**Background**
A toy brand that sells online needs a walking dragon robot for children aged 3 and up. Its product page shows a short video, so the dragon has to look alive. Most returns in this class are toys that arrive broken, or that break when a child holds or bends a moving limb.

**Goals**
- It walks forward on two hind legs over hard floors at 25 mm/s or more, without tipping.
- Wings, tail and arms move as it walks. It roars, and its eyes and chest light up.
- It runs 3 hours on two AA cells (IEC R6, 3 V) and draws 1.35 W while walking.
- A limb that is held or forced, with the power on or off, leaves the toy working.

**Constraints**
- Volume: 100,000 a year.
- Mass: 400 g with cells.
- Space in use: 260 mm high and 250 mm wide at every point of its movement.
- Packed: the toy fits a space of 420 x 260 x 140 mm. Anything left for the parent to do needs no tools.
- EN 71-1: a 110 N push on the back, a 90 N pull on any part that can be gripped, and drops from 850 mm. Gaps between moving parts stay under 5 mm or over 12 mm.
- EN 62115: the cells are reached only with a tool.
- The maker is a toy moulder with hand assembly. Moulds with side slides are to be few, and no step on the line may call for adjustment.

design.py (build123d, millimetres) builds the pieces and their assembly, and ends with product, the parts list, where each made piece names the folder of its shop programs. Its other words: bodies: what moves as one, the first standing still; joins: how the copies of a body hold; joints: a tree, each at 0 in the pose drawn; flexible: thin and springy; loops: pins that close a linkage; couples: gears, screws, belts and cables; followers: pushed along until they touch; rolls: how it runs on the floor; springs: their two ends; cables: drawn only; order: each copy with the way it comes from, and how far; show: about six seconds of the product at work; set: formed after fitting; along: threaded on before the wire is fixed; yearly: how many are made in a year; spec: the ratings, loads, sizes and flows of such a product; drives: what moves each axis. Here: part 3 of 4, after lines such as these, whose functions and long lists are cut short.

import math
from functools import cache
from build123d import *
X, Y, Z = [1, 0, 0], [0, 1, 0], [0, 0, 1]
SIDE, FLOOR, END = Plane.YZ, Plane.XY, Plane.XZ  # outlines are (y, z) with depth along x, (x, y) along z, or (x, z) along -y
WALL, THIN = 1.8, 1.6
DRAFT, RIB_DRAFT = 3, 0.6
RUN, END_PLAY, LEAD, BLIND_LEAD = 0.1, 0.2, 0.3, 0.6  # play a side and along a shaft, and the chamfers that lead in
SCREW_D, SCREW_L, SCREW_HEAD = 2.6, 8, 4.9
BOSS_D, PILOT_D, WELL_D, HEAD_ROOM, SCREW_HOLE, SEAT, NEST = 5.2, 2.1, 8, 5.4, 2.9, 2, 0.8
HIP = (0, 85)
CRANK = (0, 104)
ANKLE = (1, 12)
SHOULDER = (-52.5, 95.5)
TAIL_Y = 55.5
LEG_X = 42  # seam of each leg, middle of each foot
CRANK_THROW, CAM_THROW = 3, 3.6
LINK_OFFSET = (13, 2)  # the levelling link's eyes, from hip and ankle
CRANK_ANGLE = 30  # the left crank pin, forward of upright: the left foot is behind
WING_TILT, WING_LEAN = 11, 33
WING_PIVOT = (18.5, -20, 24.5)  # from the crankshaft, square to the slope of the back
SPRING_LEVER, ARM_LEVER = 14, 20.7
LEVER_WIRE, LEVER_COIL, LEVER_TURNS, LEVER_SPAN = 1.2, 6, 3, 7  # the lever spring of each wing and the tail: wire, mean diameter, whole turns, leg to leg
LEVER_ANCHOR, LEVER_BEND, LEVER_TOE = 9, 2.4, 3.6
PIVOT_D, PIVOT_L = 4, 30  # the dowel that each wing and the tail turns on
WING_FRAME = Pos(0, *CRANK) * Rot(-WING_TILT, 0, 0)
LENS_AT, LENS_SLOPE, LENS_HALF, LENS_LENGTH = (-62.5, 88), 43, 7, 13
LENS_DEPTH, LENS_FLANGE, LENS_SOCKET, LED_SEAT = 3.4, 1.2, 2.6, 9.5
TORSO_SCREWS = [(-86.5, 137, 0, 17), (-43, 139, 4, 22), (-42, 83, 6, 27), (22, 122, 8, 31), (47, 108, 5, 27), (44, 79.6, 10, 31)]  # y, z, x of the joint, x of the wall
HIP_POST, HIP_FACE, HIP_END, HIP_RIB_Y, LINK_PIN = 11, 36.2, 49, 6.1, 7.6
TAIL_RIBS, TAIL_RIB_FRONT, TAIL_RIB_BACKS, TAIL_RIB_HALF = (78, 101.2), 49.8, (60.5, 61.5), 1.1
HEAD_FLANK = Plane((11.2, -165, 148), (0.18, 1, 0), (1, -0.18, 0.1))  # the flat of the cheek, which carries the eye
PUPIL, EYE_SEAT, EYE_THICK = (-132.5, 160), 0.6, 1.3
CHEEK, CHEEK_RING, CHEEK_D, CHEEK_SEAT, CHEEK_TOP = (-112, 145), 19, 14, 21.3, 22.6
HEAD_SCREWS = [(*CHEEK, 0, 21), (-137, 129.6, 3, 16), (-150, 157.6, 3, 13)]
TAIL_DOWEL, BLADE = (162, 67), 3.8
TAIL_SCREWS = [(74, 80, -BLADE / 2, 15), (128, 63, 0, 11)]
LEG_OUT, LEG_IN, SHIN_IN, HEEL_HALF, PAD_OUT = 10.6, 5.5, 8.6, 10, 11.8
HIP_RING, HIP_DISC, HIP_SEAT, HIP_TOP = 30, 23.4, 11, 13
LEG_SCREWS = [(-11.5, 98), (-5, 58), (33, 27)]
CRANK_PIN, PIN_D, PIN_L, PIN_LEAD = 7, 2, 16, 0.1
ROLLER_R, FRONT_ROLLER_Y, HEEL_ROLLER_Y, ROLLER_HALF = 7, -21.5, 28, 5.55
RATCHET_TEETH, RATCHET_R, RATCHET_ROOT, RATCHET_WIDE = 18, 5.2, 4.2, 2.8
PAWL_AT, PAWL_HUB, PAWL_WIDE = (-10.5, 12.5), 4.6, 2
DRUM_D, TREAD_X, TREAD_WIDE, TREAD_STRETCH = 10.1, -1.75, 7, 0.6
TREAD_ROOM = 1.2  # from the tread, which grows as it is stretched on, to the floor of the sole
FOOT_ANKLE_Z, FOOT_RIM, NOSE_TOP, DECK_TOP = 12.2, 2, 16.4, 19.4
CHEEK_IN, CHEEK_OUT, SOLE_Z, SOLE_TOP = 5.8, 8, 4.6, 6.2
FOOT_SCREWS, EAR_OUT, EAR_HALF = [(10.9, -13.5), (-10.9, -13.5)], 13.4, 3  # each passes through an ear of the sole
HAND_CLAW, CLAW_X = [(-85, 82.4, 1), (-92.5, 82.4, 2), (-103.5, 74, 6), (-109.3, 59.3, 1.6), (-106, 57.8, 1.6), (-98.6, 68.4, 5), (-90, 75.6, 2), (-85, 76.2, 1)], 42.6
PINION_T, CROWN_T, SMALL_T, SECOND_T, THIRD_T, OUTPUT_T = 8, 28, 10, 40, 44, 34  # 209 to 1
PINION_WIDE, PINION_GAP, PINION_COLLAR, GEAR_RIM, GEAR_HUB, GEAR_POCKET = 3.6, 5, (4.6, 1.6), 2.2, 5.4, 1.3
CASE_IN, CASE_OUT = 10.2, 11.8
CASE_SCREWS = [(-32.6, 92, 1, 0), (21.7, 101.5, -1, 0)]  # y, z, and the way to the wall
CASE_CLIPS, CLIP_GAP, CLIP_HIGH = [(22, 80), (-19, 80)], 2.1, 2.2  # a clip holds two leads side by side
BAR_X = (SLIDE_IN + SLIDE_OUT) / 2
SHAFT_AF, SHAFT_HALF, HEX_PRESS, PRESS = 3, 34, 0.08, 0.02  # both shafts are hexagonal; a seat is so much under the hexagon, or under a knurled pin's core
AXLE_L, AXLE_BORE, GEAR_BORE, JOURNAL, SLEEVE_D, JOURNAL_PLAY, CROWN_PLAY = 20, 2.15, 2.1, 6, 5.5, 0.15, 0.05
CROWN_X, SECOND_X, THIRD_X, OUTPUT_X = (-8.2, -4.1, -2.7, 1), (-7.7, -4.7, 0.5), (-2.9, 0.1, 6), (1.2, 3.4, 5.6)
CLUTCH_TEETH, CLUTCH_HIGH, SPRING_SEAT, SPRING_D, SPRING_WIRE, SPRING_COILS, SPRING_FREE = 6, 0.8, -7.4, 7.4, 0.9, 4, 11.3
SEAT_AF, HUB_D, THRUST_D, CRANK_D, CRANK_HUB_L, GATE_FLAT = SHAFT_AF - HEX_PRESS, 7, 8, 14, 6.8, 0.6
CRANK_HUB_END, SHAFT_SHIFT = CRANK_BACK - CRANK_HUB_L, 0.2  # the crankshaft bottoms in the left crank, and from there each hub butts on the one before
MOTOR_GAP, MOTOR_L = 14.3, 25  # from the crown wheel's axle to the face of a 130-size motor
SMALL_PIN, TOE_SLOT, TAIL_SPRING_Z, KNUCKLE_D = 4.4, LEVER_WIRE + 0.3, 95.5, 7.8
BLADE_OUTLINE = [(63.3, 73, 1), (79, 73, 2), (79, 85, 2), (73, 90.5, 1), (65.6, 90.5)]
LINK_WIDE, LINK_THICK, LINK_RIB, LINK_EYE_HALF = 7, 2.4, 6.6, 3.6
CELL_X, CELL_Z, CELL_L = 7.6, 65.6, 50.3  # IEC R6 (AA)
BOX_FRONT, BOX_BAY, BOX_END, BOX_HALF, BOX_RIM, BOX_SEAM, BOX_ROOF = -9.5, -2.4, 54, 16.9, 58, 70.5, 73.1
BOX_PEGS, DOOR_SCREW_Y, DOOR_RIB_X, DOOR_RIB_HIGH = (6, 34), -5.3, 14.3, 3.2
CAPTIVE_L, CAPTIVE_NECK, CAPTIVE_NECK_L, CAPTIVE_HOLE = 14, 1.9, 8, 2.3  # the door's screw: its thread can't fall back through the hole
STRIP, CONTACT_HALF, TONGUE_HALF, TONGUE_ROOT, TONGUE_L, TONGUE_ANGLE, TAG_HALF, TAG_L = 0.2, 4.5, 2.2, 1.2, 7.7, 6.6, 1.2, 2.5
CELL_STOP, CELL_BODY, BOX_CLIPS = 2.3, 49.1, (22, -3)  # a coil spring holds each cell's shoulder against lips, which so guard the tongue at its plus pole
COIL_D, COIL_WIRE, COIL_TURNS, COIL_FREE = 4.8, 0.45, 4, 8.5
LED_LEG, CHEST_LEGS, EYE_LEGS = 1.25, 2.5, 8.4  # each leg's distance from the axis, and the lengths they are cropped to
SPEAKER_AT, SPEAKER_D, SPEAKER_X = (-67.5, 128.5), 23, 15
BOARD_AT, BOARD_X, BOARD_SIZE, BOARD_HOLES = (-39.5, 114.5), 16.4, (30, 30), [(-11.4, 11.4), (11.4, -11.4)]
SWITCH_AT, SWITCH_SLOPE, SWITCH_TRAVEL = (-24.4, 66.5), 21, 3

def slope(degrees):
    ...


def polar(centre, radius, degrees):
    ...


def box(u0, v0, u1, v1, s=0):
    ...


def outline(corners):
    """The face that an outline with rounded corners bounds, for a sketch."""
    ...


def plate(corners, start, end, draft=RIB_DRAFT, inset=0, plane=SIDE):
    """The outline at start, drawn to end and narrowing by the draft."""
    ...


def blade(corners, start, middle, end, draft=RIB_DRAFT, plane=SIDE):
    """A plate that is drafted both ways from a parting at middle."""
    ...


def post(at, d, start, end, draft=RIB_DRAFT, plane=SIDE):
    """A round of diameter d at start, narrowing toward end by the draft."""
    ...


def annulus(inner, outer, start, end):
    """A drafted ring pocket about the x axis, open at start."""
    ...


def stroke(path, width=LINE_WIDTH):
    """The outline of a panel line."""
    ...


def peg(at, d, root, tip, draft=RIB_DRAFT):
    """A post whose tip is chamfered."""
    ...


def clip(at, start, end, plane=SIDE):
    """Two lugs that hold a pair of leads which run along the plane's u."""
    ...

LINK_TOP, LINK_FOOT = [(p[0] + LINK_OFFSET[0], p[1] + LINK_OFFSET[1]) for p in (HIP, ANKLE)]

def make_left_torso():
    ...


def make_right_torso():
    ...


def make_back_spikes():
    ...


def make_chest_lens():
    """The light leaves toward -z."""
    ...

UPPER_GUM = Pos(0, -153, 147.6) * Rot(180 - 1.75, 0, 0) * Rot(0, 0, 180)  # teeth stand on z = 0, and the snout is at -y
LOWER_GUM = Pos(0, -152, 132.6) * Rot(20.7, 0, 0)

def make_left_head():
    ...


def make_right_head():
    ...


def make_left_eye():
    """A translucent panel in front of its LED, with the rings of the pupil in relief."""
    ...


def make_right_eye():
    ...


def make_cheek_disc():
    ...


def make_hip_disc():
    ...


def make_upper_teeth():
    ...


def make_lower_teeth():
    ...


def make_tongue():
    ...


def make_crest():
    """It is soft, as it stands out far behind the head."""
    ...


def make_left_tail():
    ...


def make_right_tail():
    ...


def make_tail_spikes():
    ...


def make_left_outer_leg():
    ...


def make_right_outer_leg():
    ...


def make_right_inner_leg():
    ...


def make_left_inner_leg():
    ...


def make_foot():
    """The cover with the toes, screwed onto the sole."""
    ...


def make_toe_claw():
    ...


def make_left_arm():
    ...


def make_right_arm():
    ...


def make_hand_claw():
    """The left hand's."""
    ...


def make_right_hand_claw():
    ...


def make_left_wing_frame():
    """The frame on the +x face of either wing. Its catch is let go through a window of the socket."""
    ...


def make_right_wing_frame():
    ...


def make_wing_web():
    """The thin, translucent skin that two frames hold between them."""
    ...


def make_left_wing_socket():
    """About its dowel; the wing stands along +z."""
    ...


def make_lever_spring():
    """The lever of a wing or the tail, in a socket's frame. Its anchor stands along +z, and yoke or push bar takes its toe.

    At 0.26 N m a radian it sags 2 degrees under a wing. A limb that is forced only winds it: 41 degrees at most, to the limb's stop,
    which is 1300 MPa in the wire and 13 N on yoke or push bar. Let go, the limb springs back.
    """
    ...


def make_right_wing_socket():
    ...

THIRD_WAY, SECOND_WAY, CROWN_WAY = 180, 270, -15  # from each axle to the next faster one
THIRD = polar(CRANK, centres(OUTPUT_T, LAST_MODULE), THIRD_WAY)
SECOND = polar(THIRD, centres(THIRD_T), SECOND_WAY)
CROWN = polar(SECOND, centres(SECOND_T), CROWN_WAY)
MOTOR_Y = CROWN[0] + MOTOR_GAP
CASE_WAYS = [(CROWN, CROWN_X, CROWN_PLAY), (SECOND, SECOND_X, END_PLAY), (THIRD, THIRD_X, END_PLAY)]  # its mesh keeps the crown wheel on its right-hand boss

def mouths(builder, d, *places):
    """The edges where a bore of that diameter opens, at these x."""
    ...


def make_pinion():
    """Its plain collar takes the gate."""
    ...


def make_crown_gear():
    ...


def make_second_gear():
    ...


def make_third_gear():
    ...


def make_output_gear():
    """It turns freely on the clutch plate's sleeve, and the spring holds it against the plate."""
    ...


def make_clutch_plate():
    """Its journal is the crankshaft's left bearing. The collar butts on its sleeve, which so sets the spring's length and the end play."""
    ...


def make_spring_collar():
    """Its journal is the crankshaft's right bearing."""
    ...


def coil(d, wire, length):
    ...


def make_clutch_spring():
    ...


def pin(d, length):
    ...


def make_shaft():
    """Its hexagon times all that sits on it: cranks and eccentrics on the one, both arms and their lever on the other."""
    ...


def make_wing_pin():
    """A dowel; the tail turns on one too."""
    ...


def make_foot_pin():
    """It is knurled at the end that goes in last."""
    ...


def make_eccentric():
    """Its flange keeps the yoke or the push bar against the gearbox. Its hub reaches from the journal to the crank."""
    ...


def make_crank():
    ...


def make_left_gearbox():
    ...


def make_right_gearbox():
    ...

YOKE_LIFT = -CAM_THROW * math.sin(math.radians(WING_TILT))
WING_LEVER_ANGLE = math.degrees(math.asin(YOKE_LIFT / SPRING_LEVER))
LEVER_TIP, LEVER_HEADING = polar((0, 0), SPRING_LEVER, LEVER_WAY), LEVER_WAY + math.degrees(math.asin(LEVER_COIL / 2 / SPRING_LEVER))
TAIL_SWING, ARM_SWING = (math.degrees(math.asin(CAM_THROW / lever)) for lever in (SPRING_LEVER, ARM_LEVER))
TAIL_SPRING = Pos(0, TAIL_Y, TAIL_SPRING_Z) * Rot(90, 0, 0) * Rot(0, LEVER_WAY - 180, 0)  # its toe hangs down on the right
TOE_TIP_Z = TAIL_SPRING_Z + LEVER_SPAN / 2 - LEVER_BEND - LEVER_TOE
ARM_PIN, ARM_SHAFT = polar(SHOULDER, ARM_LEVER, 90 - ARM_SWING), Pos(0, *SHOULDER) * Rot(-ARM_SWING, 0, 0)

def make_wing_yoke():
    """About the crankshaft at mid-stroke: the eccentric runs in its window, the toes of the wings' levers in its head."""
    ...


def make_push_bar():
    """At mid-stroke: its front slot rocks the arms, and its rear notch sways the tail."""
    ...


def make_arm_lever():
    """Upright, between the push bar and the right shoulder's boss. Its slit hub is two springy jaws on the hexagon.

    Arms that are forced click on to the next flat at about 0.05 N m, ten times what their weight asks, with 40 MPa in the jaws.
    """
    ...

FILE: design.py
def pivot_pockets():
    """The bore for the dowel, the room for the lever spring's coils, and the slot for its anchor."""
    seat, top, half = TAIL_SPRING_Z - (LEVER_SPAN + LEVER_WIRE) / 2 - RUN, TAIL_RIBS[1] + 4, LEVER_WIRE / 2 + RUN
    anchor = [tuple((TAIL_SPRING * Pos(-LEVER_COIL / 2 + u, 0, w)).position)[:2] for u, w in ((-half, 0), (half, 0), (half, 12), (-half, 12))]
    return [post((0, TAIL_Y), PIVOT_D - 3 * PRESS, TAIL_RIBS[0] - 3, seat, 0, FLOOR), post((0, TAIL_Y), PIVOT_D + 2 * LEAD, seat, seat - 2 * LEAD, 45, FLOOR),
            post((0, TAIL_Y), KNUCKLE_D + 0.6, seat, top, -0.5, FLOOR), plate(anchor, seat, top, -0.5, plane=FLOOR)]


def make_tail_pivot():
    """Its dowel turns in two ribs of the torso, its blade carries the tail, and its nose anchors the lever spring."""
    low, high = TAIL_RIBS[0] + TAIL_RIB_HALF + END_PLAY, TAIL_RIBS[1] - TAIL_RIB_HALF - END_PLAY
    front, nose = TAIL_Y - 7.4, TAIL_SPRING_Z - LEVER_SPAN / 2
    with BuildPart() as pivot:
        with BuildSketch(SIDE):
            add(outline([(TAIL_Y, low), (BLADE_OUTLINE[0][0], low, 1.4), *BLADE_OUTLINE, (TAIL_RIB_BACKS[1] + 1, high), (TAIL_Y + 1, high), (TAIL_Y + 1, nose),
                         (front + 1, nose), (front + 1, nose - 3.5), (TAIL_Y - 3, nose - 6)]))
            with Locations(TAIL_SCREWS[0][:2]):
                Circle(BOSS_D / 2 + RUN, mode=Mode.SUBTRACT)
        extrude(amount=BLADE / 2, both=True)
        add([post((0, TAIL_Y), KNUCKLE_D, low, nose, 0, FLOOR), blade(box(front, nose - 3.6, TAIL_Y - 4.3, nose + 1.6), -2.6, 0, 4)])
        add(pivot_pockets(), mode=Mode.SUBTRACT)
    return pivot.part


def make_levelling_link():
    """With the leg it makes a parallelogram, which keeps the torso level over the foot. Its cross section bears 320 N before it buckles."""
    with BuildPart() as link:
        with BuildSketch(SIDE):
            add(outline(stroke([LINK_TOP, LINK_FOOT], LINK_WIDE)))
        extrude(amount=LINK_THICK / 2, both=True)
        add(blade(stroke([LINK_TOP, LINK_FOOT], LINK_THICK), -LINK_RIB / 2, 0, LINK_RIB / 2))
        for at, d, half, bore in ((LINK_TOP, LINK_PIN + 2 * THIN, LINK_EYE_HALF, LINK_PIN + 1.5 * RUN), (LINK_FOOT, LINK_WIDE + 0.2, ROLLER_HALF, AXLE_BORE)):
            with BuildSketch(SIDE), Locations(at):
                Circle(d / 2)
            extrude(amount=half, both=True, taper=RIB_DRAFT)
            with Locations(SIDE.offset(half)), Locations(at):
                Hole(bore / 2)
            chamfer(mouths(link, bore, -half, half), LEAD)
    return link.part


# ---------------------------------------------------------------- Soles and rollers
SOLE_PINS = [(FRONT_ROLLER_Y, ROLLER_R), PAWL_AT, (ANKLE[0], FOOT_ANKLE_Z), (LINK_FOOT[0], FOOT_ANKLE_Z + LINK_OFFSET[1]), (HEEL_ROLLER_Y, ROLLER_R)]
PAWL_ON = 58  # the ratchet's flank that the pawl stands against


def make_sole():
    """A channel whose cheeks carry both rollers, the pawl, the ankle and the levelling link.

    The foot is screwed to its ears. When the toes are loaded, the foot's nose or deck bears on the cheeks, before or behind the screws.
    """
    nose, deck = NOSE_TOP - THIN - RUN, DECK_TOP - THIN - RUN
    cheek = [(-26, FOOT_RIM, 1.5), (38, FOOT_RIM, 1.5), (38, 11, 1.5), (22, 11.5, 1.5), (17.5, deck, 2),
             (3, deck, 1), (0, 15.8, 1), (-13.5, 15.8, 1), (-16, nose, 1), (-26, nose, 1.5)]
    with BuildPart() as sole:
        for s in (1, -1):
            add(blade(box(s * CHEEK_IN, -40, s * CHEEK_OUT, 50), 0, SOLE_Z, 20, 0.5, FLOOR) & plate(cheek, s, s * 10, 0))
        with BuildSketch(FLOOR.offset(SOLE_Z)):  # the floor and the ears
            add(outline(box(1 - CHEEK_OUT, FRONT_ROLLER_Y + ROLLER_R + TREAD_ROOM, CHEEK_OUT - 1, 19.5, 0.5)))
            for x, y in FOOT_SCREWS:
                add(outline(box(math.copysign(CHEEK_OUT - 1, x), y - EAR_HALF, math.copysign(EAR_OUT, x), y + EAR_HALF, 0.5)))
        extrude(amount=SOLE_TOP - SOLE_Z)
        add(blade(box(1 - CHEEK_OUT, 35.8, CHEEK_OUT - 1, 37.4), FOOT_RIM + 0.6, SOLE_Z, 10.4, plane=FLOOR))
        add([post(p, PIN_D - PRESS, -10, 10, 0) for p in SOLE_PINS] + [post(p, SCREW_HOLE, 0, 10, 0, FLOOR) for p in FOOT_SCREWS], mode=Mode.SUBTRACT)
    return sole.part


def make_ratchet_roller():
    teeth = [polar((0, 0), r, PAWL_ON + 360 * k / RATCHET_TEETH + lead) for k in range(RATCHET_TEETH)
             for r, lead in ((RATCHET_ROOT, 0), (RATCHET_R, 0), (RATCHET_R, 3))]
    with BuildPart() as roller:
        with BuildSketch(SIDE.offset(-ROLLER_HALF)):
            Polygon(*teeth, align=None)
        extrude(amount=RATCHET_WIDE)
        with BuildSketch(SIDE.offset(RATCHET_WIDE - ROLLER_HALF)):  # the tread's shoulder
            Circle(RATCHET_R + 0.05)
        extrude(amount=TREAD_X + ROLLER_HALF - RATCHET_WIDE)
        with BuildSketch(SIDE.offset(TREAD_X)):
            Circle(DRUM_D / 2)
        extrude(amount=ROLLER_HALF - TREAD_X, taper=RIB_DRAFT)
        add(annulus(PAWL_HUB, DRUM_D - 2.7, ROLLER_HALF, -1), mode=Mode.SUBTRACT)
        with Locations(SIDE.offset(ROLLER_HALF)):
            Hole(AXLE_BORE / 2)
        chamfer(mouths(roller, AXLE_BORE, -ROLLER_HALF, ROLLER_HALF), LEAD)
    return roller.part


def make_tread():
    with BuildPart() as tread:
        with BuildSketch(SIDE.offset(TREAD_X)):
            Circle(ROLLER_R)
            Circle((DRUM_D - TREAD_STRETCH) / 2, mode=Mode.SUBTRACT)
        extrude(amount=TREAD_WIDE)
    return tread.part


def make_heel_roller():
    """Only its hub runs against the sole; the rim, which takes the gate, stands back."""
    with BuildPart() as roller:
        for radius, half in ((ROLLER_R, ROLLER_HALF - GATE_FLAT), (PAWL_HUB / 2 + LEAD, ROLLER_HALF)):
            with BuildSketch(SIDE):
                Circle(radius)
            extrude(amount=half, both=True, taper=RIB_DRAFT)
        add([annulus(PAWL_HUB, 2 * (ROLLER_R - THIN), s * ROLLER_HALF, s * THIN / 2) for s in (1, -1)], mode=Mode.SUBTRACT)
        with Locations(SIDE.offset(ROLLER_HALF)):
            Hole(AXLE_BORE / 2)
        chamfer(mouths(roller, AXLE_BORE, -ROLLER_HALF, ROLLER_HALF), LEAD)
    return roller.part


def make_pawl():
    """The weight of its humped finger drops it onto the ratchet, which draws it in when the foot pushes back. It runs dry: grease would hold it up."""
    roller, start = (FRONT_ROLLER_Y - PAWL_AT[0], ROLLER_R - PAWL_AT[1]), RUN - ROLLER_HALF
    with BuildPart() as pawl:
        with BuildSketch(SIDE.offset(start)):
            Circle(PAWL_HUB / 2)
        extrude(amount=ROLLER_HALF - start, taper=RIB_DRAFT)
        with BuildSketch(SIDE.offset(start)):
            Polygon((0, -1.4), (0, 1.8), (-2.5, 2.6), (-5.8, 2.6), *(polar(roller, r, PAWL_ON - 2.5) for r in (RATCHET_R + 0.6, RATCHET_ROOT + 0.07)), align=None)
        extrude(amount=PAWL_WIDE, dir=X)
        with Locations(SIDE.offset(ROLLER_HALF)):
            Hole(AXLE_BORE / 2)
        chamfer(mouths(pawl, AXLE_BORE, ROLLER_HALF), LEAD)
    return pawl.part


# ---------------------------------------------------------------- Battery box and board
BOX_PLAN = box(-BOX_HALF, BOX_FRONT, BOX_HALF, BOX_END + 1.8, 2.5)
CONTACT_Y, CONTACT_HIGH = (BOX_BAY + 0.13, BOX_END - 0.13), BOX_ROOF - BOX_RIM - 0.2
CELL_Y = {1: CONTACT_Y[1] - CELL_STOP - CELL_BODY, -1: CONTACT_Y[0] + CELL_STOP + CELL_BODY}  # the minus poles
COIL_FITTED = CELL_Y[1] - CONTACT_Y[0] - STRIP
DOOR_TONGUE, BOX_CLIP_X = 5, 14


def box_pockets():
    """The room above the bar that the door's tongue rests on."""
    return [plate(box(-DOOR_TONGUE - 0.2, BOX_END + 2, DOOR_TONGUE + 0.2, BOX_END + 8), BOX_RIM - THIN - 0.1, BOX_ROOF + 3, -2.2, plane=FLOOR)]


def make_battery_box():
    """Two bays for IEC R6 (AA) cells. Its four pegs lie in sleeves of the torso."""
    side = BOX_HALF - THIN
    with BuildPart() as holder:
        add(blade(BOX_PLAN, BOX_RIM, BOX_SEAM, BOX_ROOF + THIN, 0.5, FLOOR))
        add([peg((y, BOX_SEAM), 3.6, s * (BOX_HALF - 1), s * (BOX_HALF + 4.5), 0) for y in BOX_PEGS for s in (1, -1)])
        across = Plane((0, 0, BOX_ROOF + THIN), Y, Z)
        add([lug for y in BOX_CLIPS for lug in clip((y, -BOX_CLIP_X), -0.5, CLIP_HIGH, across)])
        add(plate(box(-DOOR_TONGUE - 2.1, BOX_END + 1, DOOR_TONGUE + 2.1, BOX_END + 5.1), BOX_SEAM, BOX_RIM - 2 * THIN - 0.1, plane=FLOOR))
        add([plate(box(-8, BOX_END, 8, BOX_END + 2.2), BOX_RIM - 4, BOX_RIM, plane=FLOOR), *box_pockets()], mode=Mode.SUBTRACT)
        rooms = [box(-side, BOX_BAY + CELL_STOP, side, BOX_END - CELL_STOP), *(box(s * 3.4, BOX_FRONT + 1.7, s * (side - 1), BOX_BAY - THIN, 1) for s in (1, -1))]
        rooms += [box(x - 3.2, BOX_BAY, x + 3.2, BOX_END) for x in (CELL_X, -CELL_X)]
        rooms += [box(-CELL_X - CONTACT_HALF - 0.2, BOX_BAY, CELL_X + CONTACT_HALF + 0.2, BOX_BAY + 1)]
        rooms += [box(x - CONTACT_HALF - 0.2, BOX_END - 1, x + CONTACT_HALF + 0.2, BOX_END) for x in (CELL_X, -CELL_X)]
        add([plate(r, BOX_RIM, BOX_ROOF, 0.5, plane=FLOOR) for r in rooms], mode=Mode.SUBTRACT)
        add(plate(box(-0.5, BOX_BAY + 1, 0.5, BOX_END - 1), BOX_ROOF + 0.5, BOX_ROOF - 3.2, 0, plane=FLOOR))  # the rib between the cells
        tags = [(0, CONTACT_Y[0], 1), (CELL_X, CONTACT_Y[1], -1), (-CELL_X, CONTACT_Y[1], -1)]
        add([plate(box(x - TAG_HALF - 0.15, y - way * RUN, x + TAG_HALF + 0.15, y + way * 0.75), BOX_ROOF, BOX_ROOF + THIN, 0, plane=FLOOR)
             for x, y, way in tags], mode=Mode.SUBTRACT)
        thread_start = BOX_RIM - THIN + CAPTIVE_NECK_L - 0.2
        add(post((0, DOOR_SCREW_Y), SCREW_HOLE + 0.2, BOX_RIM, thread_start, plane=FLOOR), mode=Mode.SUBTRACT)
        add(post((0, DOOR_SCREW_Y), PILOT_D, thread_start, BOX_ROOF, plane=FLOOR), mode=Mode.SUBTRACT)
    return holder.part


def make_battery_door():
    with BuildPart() as door:
        with BuildSketch(FLOOR.offset(BOX_RIM - THIN)):
            with Locations((0, (BOX_FRONT + BOX_END + 2) / 2)):
                RectangleRounded(2 * BOX_HALF - 0.4, BOX_END + 2 - BOX_FRONT, 2)
            with Locations((0, BOX_END + 2)):
                RectangleRounded(2 * DOOR_TONGUE, 5, 1)
            with Locations((0, DOOR_SCREW_Y)):
                Circle(CAPTIVE_HOLE / 2, mode=Mode.SUBTRACT)
        extrude(amount=THIN)
        with BuildSketch(FLOOR.offset(BOX_RIM)), Locations((0, (BOX_BAY + BOX_END) / 2 + 1)), GridLocations(DOOR_RIB_X, 0, 3, 1):  # ribs beside the cells
            Rectangle(1.1, BOX_END - BOX_BAY - 10)
        extrude(amount=DOOR_RIB_HIGH, taper=RIB_DRAFT)
    return door.part


CONTACT_BEND, CONTACT_SLIT, CONTACT_HOLE, CONTACT_HOLE_AT = 4 * STRIP, 0.5, 1.5, (CONTACT_HIGH - 3, 0)
TAG_FOLD = CONTACT_HIGH + THIN + 0.15 - CONTACT_BEND
CONTACTS = {"single": (CONTACT_HALF, [0]), "plain": (CONTACT_HALF, []), "bridge": (CELL_X + CONTACT_HALF, [-CELL_X])}  # half width, and where the tongues lie


def unbent(angle, length):
    return math.radians(angle) * (CONTACT_BEND + STRIP / 2) + length


def contact_outline(half, end=TAG_FOLD + unbent(90, TAG_L)):
    """The flat: x runs from the door to the roof, and the tag on through the roof."""
    edge = [(0, half), (CONTACT_HIGH, half), (CONTACT_HIGH, TAG_HALF), (end, TAG_HALF)]
    return [*edge, *((x, -y) for x, y in reversed(edge))]


def contact_slit(y):
    end, out = TONGUE_ROOT + unbent(TONGUE_ANGLE, TONGUE_L), TONGUE_HALF + CONTACT_SLIT
    edge = [(end + CONTACT_SLIT, out), (TONGUE_ROOT - 0.3, out), (TONGUE_ROOT - 0.3, TONGUE_HALF), (end, TONGUE_HALF)]
    return [*((x, y + v) for x, v in edge), *((x, y - v) for x, v in reversed(edge))]

def contact(half, tongues, folded=True):
    """A tongue presses on a plus pole; the plain face carries a minus pole's coil spring. The tag is folded over the roof once it is in."""
    leaves = [(TONGUE_ROOT, y, TONGUE_HALF, TONGUE_ANGLE, TONGUE_L) for y in tongues] + ([(TAG_FOLD, 0, TAG_HALF, 90, TAG_L)] if folded else [])
    with BuildPart() as strip:
        with BuildSketch():
            Polygon(*(contact_outline(half, TAG_FOLD) if folded else contact_outline(half)), align=None)
            for y in tongues:
                Polygon(*contact_slit(y), align=None, mode=Mode.SUBTRACT)
                with Locations((TONGUE_ROOT, y)):
                    Rectangle(unbent(TONGUE_ANGLE, TONGUE_L), 2 * TONGUE_HALF, align=(Align.MIN, Align.CENTER), mode=Mode.SUBTRACT)
            with Locations(CONTACT_HOLE_AT):
                Circle(CONTACT_HOLE / 2, mode=Mode.SUBTRACT)
        extrude(amount=STRIP)
        for root, y, wide, angle, length in leaves:
            centre, radii = (root, STRIP + CONTACT_BEND), (CONTACT_BEND, CONTACT_BEND + STRIP)
            with BuildSketch(END.offset(-y)):
                with BuildLine():
                    inner, outer = (CenterArc(centre, r, -90, angle) for r in radii)
                    Polyline(inner @ 1, *(polar(polar(centre, r, angle - 90), length, angle) for r in radii), outer @ 1)
                    Line(inner @ 0, outer @ 0)
                make_face()
            extrude(amount=wide, both=True)
    return strip.part


def make_battery_contact():
    return contact(*CONTACTS["single"])


def make_minus_contact():
    return contact(*CONTACTS["plain"])


def make_battery_spring():
    return coil(COIL_D, COIL_WIRE, COIL_FITTED)


def make_bridge_contact():
    return contact(*CONTACTS["bridge"])


BOARD_THICK = 1.6
BOARD_PLANE = Plane((BOARD_X, *BOARD_AT), (0, -1, 0), (-1, 0, 0))
# Keyed JST sockets on the open side of the board: x, y, pitch, poles. Only the two lamps' plugs fit each other's, and may be swapped.
SOCKETS = {"battery": (9.8, -10.4, 2.5, 2), "switch": (8.6, -3.2, 2.5, 3), "motor": (1.2, -10.6, 2, 2),
           "speaker": (10.8, 5.2, 1.5, 3), "eyes": (4.7, 12, 1.5, 2), "chest": (-1, 12, 1.5, 2)}
PLUG_HIGH = 10


def make_board():
    with BuildPart() as board:
        with BuildSketch():
            Rectangle(*BOARD_SIZE)
            with Locations(*((-u, v) for u, v in BOARD_HOLES)):
                Circle(SCREW_HOLE / 2, mode=Mode.SUBTRACT)
        extrude(amount=BOARD_THICK)
    return board.part


# ---------------------------------------------------------------- Bought parts
def turned(profile):
    with BuildPart() as part:
        with BuildSketch(Plane.XZ):
            Polygon(*profile, align=None)
        revolve(axis=Axis.Z)
    return part.part


def pan_head(shank):
    with BuildPart() as screw:
        add(turned([*shank, (SCREW_HEAD / 2, 0), (SCREW_HEAD / 2, 1.25), (1.65, 2.15), (0, 2.15)]))
        with BuildSketch(FLOOR.offset(2.15)):
            Rectangle(2.6, 0.6)
            Rectangle(0.6, 2.6)
        extrude(amount=-1.2, mode=Mode.SUBTRACT)
    return screw.part


def make_screw():
    return pan_head([(0, -SCREW_L), (0.25, -SCREW_L), (SCREW_D / 2, 2.1 - SCREW_L), (SCREW_D / 2, 0)])


def make_door_screw():
    r, neck = SCREW_D / 2, CAPTIVE_NECK / 2
    return pan_head([(0, -CAPTIVE_L), (neck, -CAPTIVE_L), (r, 0.4 - CAPTIVE_L), (r, -CAPTIVE_NECK_L), (neck, -CAPTIVE_NECK_L), (neck, 0)])


def make_gear_axle():
    with BuildPart() as axle:
        with Locations((0, 0, AXLE_L / 2)):
            add(pin(PIN_D, AXLE_L))
    return axle.part


WASHER_D, WASHER_THICK = 13, 0.8


def make_hip_washer():
    return turned([(1.6, 0), (WASHER_D / 2, 0), (WASHER_D / 2, WASHER_THICK), (1.6, WASHER_THICK)])


def make_cell():
    return turned([(0, 0), (6.75, 0), (7.15, 0.5), (7.15, CELL_BODY - 0.5), (6.75, CELL_BODY), (2.55, CELL_BODY), (2.55, CELL_L), (0, CELL_L)])


def lamp(legs):
    with BuildPart() as led:
        add(turned([(0, 0), (1.9, 0), (1.9, 1), (1.5, 1), (1.5, 3.66), (0, 3.66)]))
        with Locations((0, 0, 3.66)):
            Sphere(1.5)
        with Locations((-LED_LEG, 0, -legs / 2), (LED_LEG, 0, -legs / 2)):
            Box(0.5, 0.5, legs)
    return led.part


def make_led():
    return lamp(CHEST_LEGS)


def make_eye_led():
    """The two are soldered back to back by their legs, and go into the left half of the head as one."""
    return lamp(EYE_LEGS)


MOTOR_TAGS = [(x, 11.5, 2.5 - MOTOR_L) for x in (-4.5, 4.5)]


def make_motor():
    with BuildPart() as motor:
        with BuildSketch():
            Circle(10)
            Rectangle(20, 15, mode=Mode.INTERSECT)
        extrude(amount=-MOTOR_L)
        add([post((0, 0), 6, 0, 1.6, 0, FLOOR), post((0, 0), 10, -MOTOR_L, -MOTOR_L - 2, 0, FLOOR)])
        with Locations(*MOTOR_TAGS):
            Box(0.4, 4.2, 2, align=(Align.CENTER, Align.MAX, Align.CENTER))
        add(post((0, 0), PIN_D + 0.06, -MOTOR_L, 2, 0, FLOOR), mode=Mode.SUBTRACT)
    return motor.part


def make_motor_rotor():
    # Only its shaft, whose knurled end carries the pinion
    return turned([(0, -MOTOR_L), (PIN_D / 2, -MOTOR_L), (PIN_D / 2, 9.5), (0, 9.5)])


def make_motor_capacitor():
    with BuildPart() as capacitor:
        Cylinder(2.2, 2)
        Box(2 * MOTOR_TAGS[1][0] - 0.4, 0.5, 0.5)
    return capacitor.part


def make_speaker():
    r = SPEAKER_D / 2
    return turned([(0, -0.9), (4, -1.2), (r - 1.6, -0.5), (r - 1.6, 0), (r, 0), (r, -2), (r - 1.5, -2.2), (6.2, -3.2), (6.2, -5.2), (0, -5.2)])


def make_switch():
    with BuildPart() as switch:
        Box(5.5, 11, 5.2, align=(Align.CENTER, Align.CENTER, Align.MIN))
        Box(3.1, 3 + SWITCH_TRAVEL, 2.5, align=(Align.CENTER, Align.CENTER, Align.MIN), mode=Mode.SUBTRACT)
        with Locations(*((0, y, 6.7) for y in (-3, 0, 3))):
            Box(1.2, 0.4, 3)
    return switch.part


def make_switch_knob():
    with BuildPart() as knob:
        with Locations((0, 0, 2.45)):
            Box(3, 3, 8, align=(Align.CENTER, Align.CENTER, Align.MAX))
    return knob.part


# ---------------------------------------------------------------- The pose
def about(at, degrees):
    return Pos(0, *at) * Rot(degrees, 0, 0) * Pos(0, -at[0], -at[1])


def spot(place, *point):
    return list((place * Pos(*point)).position)


def way(place, *direction):
    return list((place * Pos(*direction)).position - place.position)


def hip_angle(crank):
    y, z = polar((CRANK[0] - HIP[0], CRANK[1] - HIP[1]), CRANK_THROW, 90 + crank)
    return math.degrees(math.atan2(-y, z))


def meshed(wheel_angle, wheel_teeth, toward):
    """The angle at which a pinion, lying that way from its wheel, has a tooth in the wheel's gap."""
    return toward + 180 + (180 - wheel_teeth * (wheel_angle - toward)) / SMALL_T


SIDES = (("left", 1), ("right", -1))
ALONG_X = {1: Rot(0, 90, 0), -1: Rot(0, -90, 0)}  # stands a piece's z along +x or -x
HIP_SWING = math.degrees(math.asin(CRANK_THROW / (CRANK[1] - HIP[1])))
HIP_ANGLE = {1: hip_angle(CRANK_ANGLE), -1: hip_angle(CRANK_ANGLE + 180)}
LEG = {s: Pos(s * LEG_X, 0, 0) * about(HIP, HIP_ANGLE[s]) for s in (1, -1)}
FOOT = {s: Pos(spot(LEG[s], 0, *ANKLE)) * Pos(0, -ANKLE[0], -FOOT_ANKLE_Z) for s in (1, -1)}
LINK = {s: Pos(s * LEG_X, 0, 0) * about(LINK_TOP, HIP_ANGLE[s]) for s in (1, -1)}
WING = {s: WING_FRAME * Pos(s * WING_PIVOT[0], *WING_PIVOT[1:]) * Rot(0, s * WING_LEAN, 0) for s in (1, -1)}
WING_SPRING = {s: WING[s] * Rot(0, 0, 90 - 90 * s) for s in (1, -1)}
TAIL = Pos(0, TAIL_Y, 0) * Rot(0, 0, -TAIL_SWING) * Pos(0, -TAIL_Y, 0)
SHAFT = Pos(0, *CRANK) * Rot(CRANK_ANGLE, 0, 0)
THIRD_ANGLE = meshed(CRANK_ANGLE, OUTPUT_T, THIRD_WAY)
SECOND_ANGLE = meshed(THIRD_ANGLE, THIRD_T, SECOND_WAY)
CROWN_ANGLE = meshed(SECOND_ANGLE, SECOND_T, CROWN_WAY)
MOTOR = Pos(0, MOTOR_Y, CROWN[1]) * Rot(90, 0, 0)
PINION = Pos(0, MOTOR_Y - PINION_GAP, CROWN[1]) * Rot(0, (180 + CROWN_T * CROWN_ANGLE) / PINION_T, 0) * Rot(0, 0, -90)
LENS = Pos(0, *LENS_AT) * Rot(-LENS_SLOPE, 0, 0) * Pos(0, 0, LENS_DEPTH)
CHEST_LED = LENS * Pos(0, 0, LENS_SOCKET + 1) * Rot(180, 0, 0)
EYE_LED = {s: Pos(LED_SEAT - 1 - EYE_LEGS * (1 - s), *PUPIL) * ALONG_X[s] for s in (1, -1)}
EYE_BED = HEAD_FLANK.offset(-EYE_SEAT)
EYE_PLACE = {s: Plane((s * EYE_BED.origin.X, EYE_BED.origin.Y, EYE_BED.origin.Z), (EYE_BED.x_dir.X, s * EYE_BED.x_dir.Y, 0),
                      (s * EYE_BED.z_dir.X, EYE_BED.z_dir.Y, EYE_BED.z_dir.Z)).location for s in (1, -1)}
SWITCH = Pos(0, *SWITCH_AT) * Rot(-SWITCH_SLOPE, 0, 0)
CONTACT = {s: Plane((s * CELL_X, CONTACT_Y[1], BOX_ROOF - CONTACT_HIGH), (0, 0, 1), (0, -1, 0)).location for s in (1, -1)}
BRIDGE = Plane((0, CONTACT_Y[0], BOX_ROOF - CONTACT_HIGH), (0, 0, 1), (0, 1, 0)).location
COILS = [Pos(s * CELL_X, CELL_Y[s], CELL_Z) * Rot(s * 90, 0, 0) for s in (1, -1)]
SCREWS = {
    "gearbox": [Pos(-SEAT, y, z) * ALONG_X[-1] for y, z, *_ in CASE_SCREWS],
    "board": [Pos(BOARD_X - BOARD_THICK, BOARD_AT[0] + u, BOARD_AT[1] + v) * ALONG_X[-1] for u, v in BOARD_HOLES],
    "torso": [Pos(x - SEAT, y, z) * ALONG_X[-1] for y, z, x, _ in TORSO_SCREWS],
    "head": [Pos(x - SEAT, y, z) * ALONG_X[-1] for y, z, x, _ in HEAD_SCREWS],
    "tail": [TAIL * Pos(x - SEAT, y, z) * ALONG_X[-1] for y, z, x, _ in TAIL_SCREWS],
    **{f"{side} hip": [Pos(s * (HIP_END + WASHER_THICK), *HIP) * ALONG_X[s]] for side, s in SIDES},
    **{f"{side} leg": [LEG[s] * Pos(-s * SEAT, *p) * ALONG_X[-s] for p in LEG_SCREWS] for side, s in SIDES},
    **{f"{side} foot": [FOOT[s] * Pos(*p, SOLE_Z) * Rot(180, 0, 0) for p in FOOT_SCREWS] for side, s in SIDES}}

if __name__ == "__main__":
    screw, foot_pin, axle, wing_pin, eye_led, cell, shaft = make_screw(), make_foot_pin(), make_gear_axle(), make_wing_pin(), make_eye_led(), make_cell(), make_shaft()
    cheek_disc, hip_disc, washer = make_cheek_disc(), make_hip_disc(), make_hip_washer()
    lever_spring, toe_claw, foot, sole = make_lever_spring(), make_toe_claw(), make_foot(), make_sole()
    ratchet_roller, tread, heel_roller, pawl = make_ratchet_roller(), make_tread(), make_heel_roller(), make_pawl()
    link, crank, eccentric = make_levelling_link(), make_crank(), make_eccentric()
    left_frame, right_frame, web, battery_spring = make_left_wing_frame(), make_right_wing_frame(), make_wing_web(), make_battery_spring()
    both = (1, -1)
    assembly = Compound(children=[
        Location() * make_left_torso(),  # Left torso-1
        Location() * make_right_torso(),  # Right torso-1
        Location() * make_back_spikes(),  # Back spikes-1
        LENS * make_chest_lens(),  # Chest lens-1
        Location() * make_left_head(),  # Left head-1
        Location() * make_right_head(),  # Right head-1
        EYE_PLACE[1] * make_left_eye(),  # Left eye-1
        EYE_PLACE[-1] * make_right_eye(),  # Right eye-1
        *[Pos(s * CHEEK_SEAT, *CHEEK) * ALONG_X[s] * cheek_disc for s in both],  # Cheek disc
        UPPER_GUM * make_upper_teeth(),  # Upper teeth-1
        LOWER_GUM * make_lower_teeth(),  # Lower teeth-1
        LOWER_GUM * make_tongue(),  # Tongue-1
        Location() * make_crest(),  # Crest-1
        TAIL * make_left_tail(),  # Left tail-1
        TAIL * make_right_tail(),  # Right tail-1
        TAIL * make_tail_spikes(),  # Tail spikes-1
        TAIL * make_tail_pivot(),  # Tail pivot-1
        Location() * make_left_arm(),  # Left arm-1
        Location() * make_right_arm(),  # Right arm-1
        Pos(CLAW_X, 0, 0) * make_hand_claw(),  # Hand claw-1
        Pos(-CLAW_X, 0, 0) * make_right_hand_claw(),  # Right hand claw-1
        ARM_SHAFT * make_arm_lever(),  # Arm lever-1
        *[WING[s] * left_frame for s in both],  # Left wing frame
        *[WING[s] * right_frame for s in both],  # Right wing frame
        *[WING[s] * web for s in both],  # Wing web
        WING[1] * make_left_wing_socket(),  # Left wing socket-1
        WING[-1] * make_right_wing_socket(),  # Right wing socket-1
        *[WING[s] * Rot(90, 0, 0) * Pos(0, 0, -PIVOT_L / 2) * wing_pin for s in both],  # Wing pin
        Pos(0, TAIL_Y, sum(TAIL_RIBS) / 2 - PIVOT_L / 2 + 0.5) * wing_pin,  # Tail pin-1
        *[place * lever_spring for place in (WING_SPRING[1], WING_SPRING[-1], TAIL * TAIL_SPRING)],  # Lever spring
        LEG[1] * make_left_outer_leg(),  # Left outer leg-1
        LEG[1] * make_left_inner_leg(),  # Left inner leg-1
        LEG[-1] * make_right_outer_leg(),  # Right outer leg-1
        LEG[-1] * make_right_inner_leg(),  # Right inner leg-1
        *[LEG[s] * Pos(s * HIP_SEAT, *HIP) * ALONG_X[s] * hip_disc for s in both],  # Hip disc
        *[Pos(s * HIP_END, *HIP) * ALONG_X[s] * washer for s in both],  # Hip washer
        *[LINK[s] * link for s in both],  # Levelling link
        *[FOOT[s] * foot for s in both],  # Foot
        *[FOOT[s] * toe_claw for s in both],  # Toe claw
        *[FOOT[s] * sole for s in both],  # Sole
        *[FOOT[s] * Pos(0, *SOLE_PINS[0]) * ratchet_roller for s in both],  # Ratchet roller
        *[FOOT[s] * Pos(0, *SOLE_PINS[0]) * tread for s in both],  # Tread
        *[FOOT[s] * Pos(0, *PAWL_AT) * pawl for s in both],  # Pawl
        *[FOOT[s] * Pos(0, *SOLE_PINS[4]) * heel_roller for s in both],  # Heel roller
        *[FOOT[s] * Pos(0, *p) * ALONG_X[s] * foot_pin for s in both for p in SOLE_PINS],  # Foot pin
        Location() * make_left_gearbox(),  # Left gearbox-1
        Location() * make_right_gearbox(),  # Right gearbox-1
        MOTOR * make_motor(),  # Motor-1
        MOTOR * make_motor_rotor(),  # Motor rotor-1
        MOTOR * Pos(0, MOTOR_TAGS[0][1] - 0.8, MOTOR_TAGS[0][2]) * Rot(90, 0, 0) * make_motor_capacitor(),  # Motor capacitor-1
        PINION * make_pinion(),  # Pinion-1
        Pos(0, *CROWN) * Rot(CROWN_ANGLE, 0, 0) * make_crown_gear(),  # Crown gear-1
        Pos(0, *SECOND) * Rot(SECOND_ANGLE, 0, 0) * make_second_gear(),  # Second gear-1
        Pos(0, *THIRD) * Rot(THIRD_ANGLE, 0, 0) * make_third_gear(),  # Third gear-1
        *[Pos(-AXLE_L / 2, *p) * ALONG_X[1] * axle for p, *_ in CASE_WAYS],  # Gear axle
        *[place * ALONG_X[1] * shaft for place in (SHAFT * Pos(SHAFT_SHIFT, 0, 0), ARM_SHAFT)],  # Shaft
        SHAFT * make_output_gear(),  # Output gear-1
        SHAFT * make_clutch_plate(),  # Clutch plate-1
        SHAFT * Pos(SPRING_SEAT, 0, 0) * ALONG_X[1] * make_clutch_spring(),  # Clutch spring-1
        SHAFT * make_spring_collar(),  # Spring collar-1
        *[Pos(0, *CRANK) * Rot(s * 90, 0, 0) * Rot(0, 0, 90 - 90 * s) * eccentric for s in both],  # Eccentric
        *[SHAFT * Rot(0, 90 - 90 * s, 0) * crank for s in both],  # Crank
        WING_FRAME * Pos(0, 0, YOKE_LIFT) * make_wing_yoke(),  # Wing yoke-1
        Pos(0, CAM_THROW, 0) * make_push_bar(),  # Push bar-1
        Location() * make_battery_box(),  # Battery box-1
        Location() * make_battery_door(),  # Battery door-1
        Pos(0, DOOR_SCREW_Y, BOX_RIM - THIN) * Rot(180, 0, 0) * make_door_screw(),  # Door screw-1
        CONTACT[1] * make_battery_contact(),  # Battery contact-1
        CONTACT[-1] * make_minus_contact(),  # Minus contact-1
        *[place * battery_spring for place in COILS],  # Battery spring
        BRIDGE * make_bridge_contact(),  # Bridge contact-1
        *[Pos(s * CELL_X, CELL_Y[s], CELL_Z) * Rot(-s * 90, 0, 0) * cell for s in both],  # Cell
        BOARD_PLANE.location * make_board(),  # Board-1
        Pos(SPEAKER_X, *SPEAKER_AT) * ALONG_X[1] * make_speaker(),  # Speaker-1
        SWITCH * make_switch(),  # Switch-1
        SWITCH * Pos(0, SWITCH_TRAVEL / 2, 0) * make_switch_knob(),  # Switch knob-1
        CHEST_LED * make_led(),  # LED-1
        *[EYE_LED[s] * eye_led for s in both],  # Eye LED
        *[place * screw for places in SCREWS.values() for place in places],  # Screw
    ])


# ---------------------------------------------------------------- The product
def made(material, finish, *names):
    return {n: {"folder": n.lower().replace(" ", "_"), "material": material, "finish": finish} for n in names}


def screws(where):
    owners = [name for name, places in SCREWS.items() for _ in places]
    return [f"Screw-{k + 1}" for k, name in enumerate(owners) if name == where]


def hinge(name, on, at, axis, **more):
    return {"name": name, "type": "hinge", "on": on, "moves": name, "at": list(at), "axis": axis, **more}


def put(copies, side=None, travel=40, **more):
    return {"put": [copies] if isinstance(copies, str) else copies, **({"from": side, "travel": travel} if side else {}), **more}


def group(name, *steps):
    return {"group": name, "steps": list(steps)}


def plug(name, pole):
    """A lead's last two points: over its plug, and at its pin of the socket."""
    x, y, pitch, poles = SOCKETS[name]
    return [spot(BOARD_PLANE.location, x + (pole - (poles + 1) / 2) * pitch, y, BOARD_THICK + height) for height in (PLUG_HIGH, 0)]


def lead(colour, *points, d=0.9):
    steps = [Vector(*points[min(k + 1, len(points) - 1)]) - Vector(*points[max(k - 1, 0)]) for k in range(len(points))]
    return {"d": d, "finish": f"{colour} rubber", "through": [["torso", list(p), list(s.normalized())] for p, s in zip(points, steps)]}


N, LEFT, RIGHT, DOWN = {1: 1, -1: 2}, X, [-1, 0, 0], [0, 0, -1]  # left copies come first
UP_BACK, ALONG_BACK = way(WING_FRAME, 0, 0, 1), way(WING_FRAME, 0, 1, 0)
WING_RANGE = [math.degrees(math.asin(s * CAM_THROW / SPRING_LEVER)) - WING_LEVER_ANGLE for s in (-1, 1)]
MOTOR_NAME, SWITCH_NAME = "brushed DC motor 130, 3 V 1 W, 10000 rpm, 1 mN m, knurled shaft", "slide switch SS-12, 6 V 3 A"
SLIP_TORQUE, SHOW_TURNS = 0.2, 4
STEP = round(2 * (HIP[1] - ANKLE[1]) * math.sin(math.radians(HIP_SWING)) - 3)  # a foot's stroke, less what ratchet and play lose
WHITE, BLUE = "white plastic", "#0b7fae plastic"


def leg_steps(side, s):
    n, Side, out, inward = N[s], side.title(), [s, 0, 0], [-s, 0, 0]
    pins = [f"Foot pin-{5 * (n - 1) + k + 1}" for k in range(5)]
    return [
        group(f"{side} front roller", put(f"Ratchet roller-{n}"), put(f"Tread-{n}", LEFT, 12)),
        group(f"{side} sole", put(f"Sole-{n}"), put([f"@{side} front roller"], Z, 25), put(f"Heel roller-{n}", Z, 25),
              put(f"Pawl-{n}", [0, 4, 3], 20), put([pins[0], pins[1], pins[4]], inward, 22)),
        group(f"{side} toes", put(f"Foot-{n}"), put(f"Toe claw-{n}", [0, -slope(DRAFT), -1], 22)),
        group(f"{side} leg", put(f"{Side} outer leg-1"), put(f"Levelling link-{n}", inward, 20),
              put(f"{Side} inner leg-1", inward, 25), put(screws(f"{side} leg"), inward, 20),
              put(f"@{side} sole", DOWN, 25), put(pins[2:4], inward, 25), put(f"@{side} toes", [0, -1, 0], 45), put(screws(f"{side} foot"), DOWN, 15)),
        put(f"@{side} leg", out, 25), put(f"Hip washer-{n}", out, 12), put(screws(f"{side} hip"), out, 18), put(f"Hip disc-{n}", out, 8)]


def wing_steps(side, s):
    n = N[s]
    return [group(f"{side} wing", put(f"Right wing frame-{n}"), put(f"Wing web-{n}", way(WING[s], 1, 0, 0), 8),
                  put(f"Left wing frame-{n}", way(WING[s], 1, 0, 0), 8)),
            put(f"@{side} wing", way(WING[s], 0, 0, 1), 15)]


def socket_steps(side, s):
    n = N[s]
    return [group(f"{side} socket", put(f"{side.title()} wing socket-1"), put(f"Lever spring-{n}", way(WING[s], 0, 0, -1), 15), put(f"Wing pin-{n}", ALONG_BACK, 32)),
            put(f"@{side} socket", path=[[-s * 2.3, 0, 0], way(WING[s], 0, 0, -19), [-s * 45, 0, 0]])]


# Supply: 3 V from two AA cells, 0.45 A when walking and 2.2 A with the motor stalled. Plus runs through the slide switch and a resettable fuse
# of 0.75 A on the board. The motor (0.3 A) and the speaker's transistor (8 ohm, 0.25 W) hang on that rail. A step-up converter makes 5 V, 40 mA
# of it down to 1.8 V, for the sound chip and the blue LEDs that it flashes: 18 mA for the chest and 10 for each eye.
# A reversed cell doesn't reach the sunk plus tongue. Each unit comes with its leads and plug, and all are plugged in before the torso is closed.
# No lead crosses a joint.
CELL_TAG = {s: spot(CONTACT[s], TAG_FOLD + CONTACT_BEND + STRIP, 0, TAG_L) for s in (1, -1)}
CLIP_Z, CLIP_X = BOX_ROOF + THIN + 0.8, CASE_OUT + 0.8
CABLES = [
    *(lead(colour, CELL_TAG[s], *across, (x, 40, CLIP_Z), *((x, y, CLIP_Z) for y in BOX_CLIPS), (x, -14, CLIP_Z), (x - 1, -30, 78), (x - 4, -37, 88),
           (x - 10, -44, 101), *plug("battery", pole), d=1)
      for colour, s, pole, across in (("red", 1, 1, [(13, 49.5, CLIP_Z)]), ("black", -1, 2, [(-4, 49, CLIP_Z), (9, 48, CLIP_Z), (13, 45, CLIP_Z)])) for x in [BOX_CLIP_X + s / 2]),
    *(lead(colour, spot(SWITCH, 0, y, 8), (1.5 + y / 2, -25 + y, 75.5), (3 + y / 2, -35, 78), (1 + y / 2, -37.5, 88), (y / 2, -42, 104), *plug("switch", pole), d=1)
      for colour, y, pole in (("red", 0, 2), ("orange", 3, 1))),
    *(lead(colour, spot(MOTOR, *MOTOR_TAGS[k]), (MOTOR_TAGS[k][0] + 3, 35 - 2 * k, 103 - k), (CLIP_X + 0.4, 35 - k, 98), (CLIP_X, 35 - k, 86), (CLIP_X, 30, z),
           *((CLIP_X, y, z) for y, _ in CASE_CLIPS), (CLIP_X, -28, z + 1), (8 - k, -37.5, 90), (4 - k, -39, 99), *plug("motor", 2 - k), d=1)
      for k, colour in enumerate(("black", "red")) for z in [CASE_CLIPS[0][1] - 0.5 + k]),
    *(lead("white", (SPEAKER_X - 2.6, SPEAKER_AT[0] + 4 + 2 * k, SPEAKER_AT[1] - 7.5 + k), (7, -61, 120 + k), (3, -55, 120 + k), *plug("speaker", 2 - k)) for k in (-1, 1)),
    *(lead(colour, spot(CHEST_LED, LED_LEG * k, 0, -CHEST_LEGS), (1.5 * k - 1, -56, 99), (k - 1, -52, 108), (k, -42, 122), *plug("chest", pole))
      for colour, k, pole in (("black", -1, 1), ("blue", 1, 2))),
    *(lead(colour, spot(EYE_LED[1], -LED_LEG * k, 0, -4), (4, -126, 158 + k), (3 + k, -112, 155), (3 + k, -92, 147), (3 + k, -75, 139), (2 + k, -52, 130), *plug("eyes", pole))
      for colour, k, pole in (("black", -1, 1), ("blue", 1, 2)))]

product = {
    "name": "Walking dragon robot toy",
    "yearly": 100000,
    "pieces": {
        **made("ABS", WHITE, "Left torso", "Right torso", "Left head", "Right head", "Upper teeth", "Lower teeth", "Left tail", "Right tail",
               "Left arm", "Right arm", "Left wing frame", "Right wing frame", "Left wing socket", "Right wing socket",
               "Left outer leg", "Left inner leg", "Right outer leg", "Right inner leg", "Foot", "Sole", "Battery box", "Battery door"),
        **made("ABS", BLUE, "Back spikes", "Tail spikes", "Left eye", "Right eye", "Cheek disc", "Hip disc",
               "Hand claw", "Right hand claw", "Toe claw", "Wing web"),  # tinted translucent
        **made("ABS", "clear", "Chest lens"),  # clear MABS
        **made("ABS", "black plastic", "Left gearbox", "Right gearbox"),
        **made("PVC", "black plastic", "Crest"),  # crest and tongue are soft, phthalate-free PVC
        **made("PVC", "#b01828 plastic", "Tongue"),
        **made("TPE", "dark grey plastic", "Tread"),
        **made("acetal (POM)", WHITE, "Pinion", "Second gear", "Output gear", "Spring collar", "Eccentric", "Crank",
               "Arm lever", "Tail pivot", "Levelling link", "Ratchet roller", "Heel roller"),
        **made("PA6", "#e6dfc8 plastic", "Crown gear", "Third gear", "Clutch plate", "Wing yoke", "Push bar", "Pawl"),
        **made("cold-heading steel C10C", "zinc steel", "Foot pin"),
        **made("spring steel", "steel", "Clutch spring", "Lever spring", "Shaft"),
        **made("spring steel", "nickel", "Battery spring"),
        **{n: {**p, "flexible": n != "Minus contact", "set": True} for n, p in made("stainless spring steel 301", "nickel", "Battery contact", "Minus contact", "Bridge contact").items()},
        **made("FR4", "green plastic", "Board"),
        "Screw": {"bought": f"TAPPING {SCREW_D}x{SCREW_L}"},
        "Door screw": {"bought": f"captive pan head screw for plastics {SCREW_D} x {CAPTIVE_L}", "material": "steel", "finish": "zinc steel", "grams": 0.6,
                       "threads": [{"male": True, "d": SCREW_D, "pitch": -1.17, "from": [0, 0, -CAPTIVE_NECK_L], "to": [0, 0, -CAPTIVE_L]}]},
        "Gear axle": {"bought": f"ISO2338 {PIN_D}x{AXLE_L}"},
        **{n: {"bought": f"ISO2338 {PIVOT_D}x{PIVOT_L}"} for n in ("Wing pin", "Tail pin")},
        "Hip washer": {"bought": "stamped washer 3.2 x 13 x 0.8", "material": "steel", "finish": "zinc steel", "grams": 0.78},
        "Cell": {"bought": "CELL AA", "grams": 23},
        **{n: {"bought": f"blue LED 3 mm, 3.1 V 20 mA, legs cropped to {legs}", "material": "acrylic", "finish": "#3fb4ff plastic", "grams": 0.1}
           for n, legs in (("LED", CHEST_LEGS), ("Eye LED", EYE_LEGS))},
        "Motor": {"bought": MOTOR_NAME, "material": "steel", "finish": "zinc steel", "grams": 16},
        "Motor rotor": {"bought": MOTOR_NAME, "material": "steel", "finish": "steel", "grams": 0.9},
        "Motor capacitor": {"bought": "ceramic disc capacitor 100 nF 50 V", "material": "ceramic", "finish": "orange plastic", "grams": 0.2},
        "Speaker": {"bought": "speaker 23 mm 8 ohm 0.25 W", "material": "steel", "finish": "dark grey plastic", "grams": 4},
        "Switch": {"bought": SWITCH_NAME, "material": "steel", "finish": "zinc steel", "grams": 0.8},
        "Switch knob": {"bought": SWITCH_NAME, "material": "acetal (POM)", "finish": "black plastic", "grams": 0.1}},
    "bodies": {
        "torso": [],
        "crank": ["Shaft-1", "Output gear-1", "Clutch plate-1", "Clutch spring-1", "Spring collar-1", "Eccentric-1", "Eccentric-2", "Crank-1", "Crank-2"],
        # The output gear is no fixed part of the crank: the clutch carries it along, and lets it slip under overload
        "third gear": ["Third gear-1"], "second gear": ["Second gear-1"], "crown gear": ["Crown gear-1"], "rotor": ["Motor rotor-1", "Pinion-1"],
        "yoke": ["Wing yoke-1"], "push bar": ["Push bar-1"], "switch": ["Switch knob-1"],
        "tail": ["Left tail-1", "Right tail-1", "Tail spikes-1", "Tail pivot-1", "Tail pin-1", "Lever spring-3", *screws("tail")],
        "arms": ["Shaft-2", "Arm lever-1", "Left arm-1", "Right arm-1", "Hand claw-1", "Right hand claw-1"],
        **{f"{side} {body}": copies for side, s in SIDES for n in [N[s]] for body, copies in {
            "wing": [f"{side.title()} wing socket-1", *(f"{p}-{n}" for p in ("Lever spring", "Left wing frame", "Right wing frame", "Wing web"))],
            "leg": [f"{side.title()} outer leg-1", f"{side.title()} inner leg-1", f"Hip disc-{n}", *screws(f"{side} leg")],
            "foot": [f"Sole-{n}", f"Foot-{n}", f"Toe claw-{n}", *(f"Foot pin-{5 * n - k}" for k in range(5)), *screws(f"{side} foot")],
            "link": [f"Levelling link-{n}"], "front roller": [f"Ratchet roller-{n}", f"Tread-{n}"],
            "heel roller": [f"Heel roller-{n}"], "pawl": [f"Pawl-{n}"]}.items()}},
    "joins": [
        *([p, "Shaft-1", "press"] for p in ("Clutch plate-1", "Spring collar-1", "Eccentric-1", "Eccentric-2", "Crank-1", "Crank-2")),
        *([p, "Shaft-2", "press"] for p in ("Left arm-1", "Right arm-1")), ["Tail pin-1", "Tail pivot-1", "press"],
        ["Pinion-1", "Motor rotor-1", "press"], ["Motor capacitor-1", "Motor-1", "solder"],
        *([p, "Battery box-1", "stake"] for p in ("Battery contact-1", "Minus contact-1", "Bridge contact-1")),  # by a folded tag
        ["Battery spring-1", "Bridge contact-1", "solder"], ["Battery spring-2", "Minus contact-1", "solder"],
        *([p, "Left torso-1", "glue"] for p in ("Speaker-1", "Back spikes-1")), ["LED-1", "Chest lens-1", "glue"],
        *([p, "Left head-1", "glue"] for p in ("Upper teeth-1", "Lower teeth-1", "Eye LED-1")), ["Eye LED-2", "Eye LED-1", "solder"],
        ["Tongue-1", "Lower teeth-1", "glue"], ["Tail spikes-1", "Left tail-1", "glue"],
        ["Hand claw-1", "Left arm-1", "glue"], ["Right hand claw-1", "Right arm-1", "glue"],
        *(j for side, s in SIDES for n, Side in [(N[s], side.title())] for j in [
            [f"{Side} eye-1", f"{Side} head-1", "glue"], [f"Cheek disc-{n}", f"{Side} head-1", "glue"],
            [f"Left wing frame-{n}", f"Right wing frame-{n}", "glue"], [f"Wing web-{n}", f"Right wing frame-{n}", "glue"],
            [f"Wing pin-{n}", f"{Side} torso-1", "press"],
            *([f"{hand} wing frame-{n}", f"{Side} wing socket-1", "snap"] for hand in ("Left", "Right")),
            [f"Hip disc-{n}", f"{Side} outer leg-1", "glue"], [f"Toe claw-{n}", f"Foot-{n}", "glue"],
            [f"Tread-{n}", f"Ratchet roller-{n}", "press"],  # stretched on
            *([f"Foot pin-{5 * n - k}", f"Sole-{n}", "press"] for k in range(5))])],

    "joints": [
        hinge("crank", "torso", (0, *CRANK), X),
        hinge("third gear", "torso", (0, *THIRD), X), hinge("second gear", "torso", (SECOND_X[1], *SECOND), X),
        hinge("crown gear", "torso", (CROWN_X[1], *CROWN), X),
        hinge("rotor", "torso", spot(MOTOR, 0, 0, 0), Y),
        {"name": "yoke", "type": "slide", "on": "torso", "moves": "yoke", "at": [BAR_X, *CRANK],
         "axis": UP_BACK, "range": [-CAM_THROW - YOKE_LIFT, CAM_THROW - YOKE_LIFT]},
        {"name": "push bar", "type": "slide", "on": "torso", "moves": "push bar", "at": [-BAR_X, *CRANK], "axis": Y, "range": [-2 * CAM_THROW, 0]},
        {"name": "switch", "type": "slide", "on": "torso", "moves": "switch", "at": spot(SWITCH, 0, 0, 0),  # on as drawn, off forward
         "axis": way(SWITCH, 0, 1, 0), "range": [-SWITCH_TRAVEL, 0]},
        hinge("tail", "torso", (0, TAIL_Y, sum(TAIL_RIBS) / 2), Z, range=[0, 2 * TAIL_SWING]),
        hinge("arms", "torso", (0, *SHOULDER), X, range=[0, 2 * ARM_SWING]),
        *(j for side, s in SIDES for swing in [[-HIP_SWING - HIP_ANGLE[s], HIP_SWING - HIP_ANGLE[s]]] for j in [
            hinge(f"{side} wing", "torso", spot(WING[s], 0, 0, 0), way(WING_FRAME, 0, s, 0), range=WING_RANGE),
            {**hinge(f"{side} hip", "torso", (s * LEG_X, *HIP), X, range=swing), "moves": f"{side} leg"},
            {**hinge(f"{side} ankle", f"{side} leg", spot(LEG[s], 0, *ANKLE), RIGHT, range=swing), "moves": f"{side} foot"},
            hinge(f"{side} link", f"{side} foot", spot(FOOT[s], 0, *SOLE_PINS[3]), X, range=swing),
            hinge(f"{side} front roller", f"{side} foot", spot(FOOT[s], 0, *SOLE_PINS[0]), X),
            hinge(f"{side} heel roller", f"{side} foot", spot(FOOT[s], 0, *SOLE_PINS[4]), X),
            hinge(f"{side} pawl", f"{side} foot", spot(FOOT[s], 0, *PAWL_AT), X, range=[-16, 0.5])])],
    "loops": [
        {"between": ["yoke", "crank"], "type": "slot", "at": [BAR_X, CRANK[0] - CAM_THROW, CRANK[1]], "axis": X, "along": ALONG_BACK},
        {"between": ["push bar", "crank"], "type": "slot", "at": [-BAR_X, CRANK[0] + CAM_THROW, CRANK[1]], "axis": X, "along": Z},
        {"between": ["push bar", "tail"], "type": "slot", "at": spot(TAIL, -SPRING_LEVER, TAIL_Y, TOE_TIP_Z + LEVER_TOE / 2), "axis": Z, "along": X},
        {"between": ["push bar", "arms"], "type": "slot", "at": [-BAR_X, *ARM_PIN], "axis": X, "along": Z},
        *(j for side, s in SIDES for j in [
            {"between": ["yoke", f"{side} wing"], "type": "slot", "at": spot(WING[s], s * LEVER_TIP[0], 0, LEVER_TIP[1]), "axis": ALONG_BACK, "along": X},
            {"between": [f"{side} leg", "crank"], "type": "slot", "at": spot(SHAFT, s * (LEG_X - LEG_IN / 2), 0, s * CRANK_THROW),
             "axis": X, "along": way(LEG[s], 0, 0, 1)},
            {"between": [f"{side} link", "torso"], "at": [s * LEG_X, *LINK_TOP], "axis": X}])],
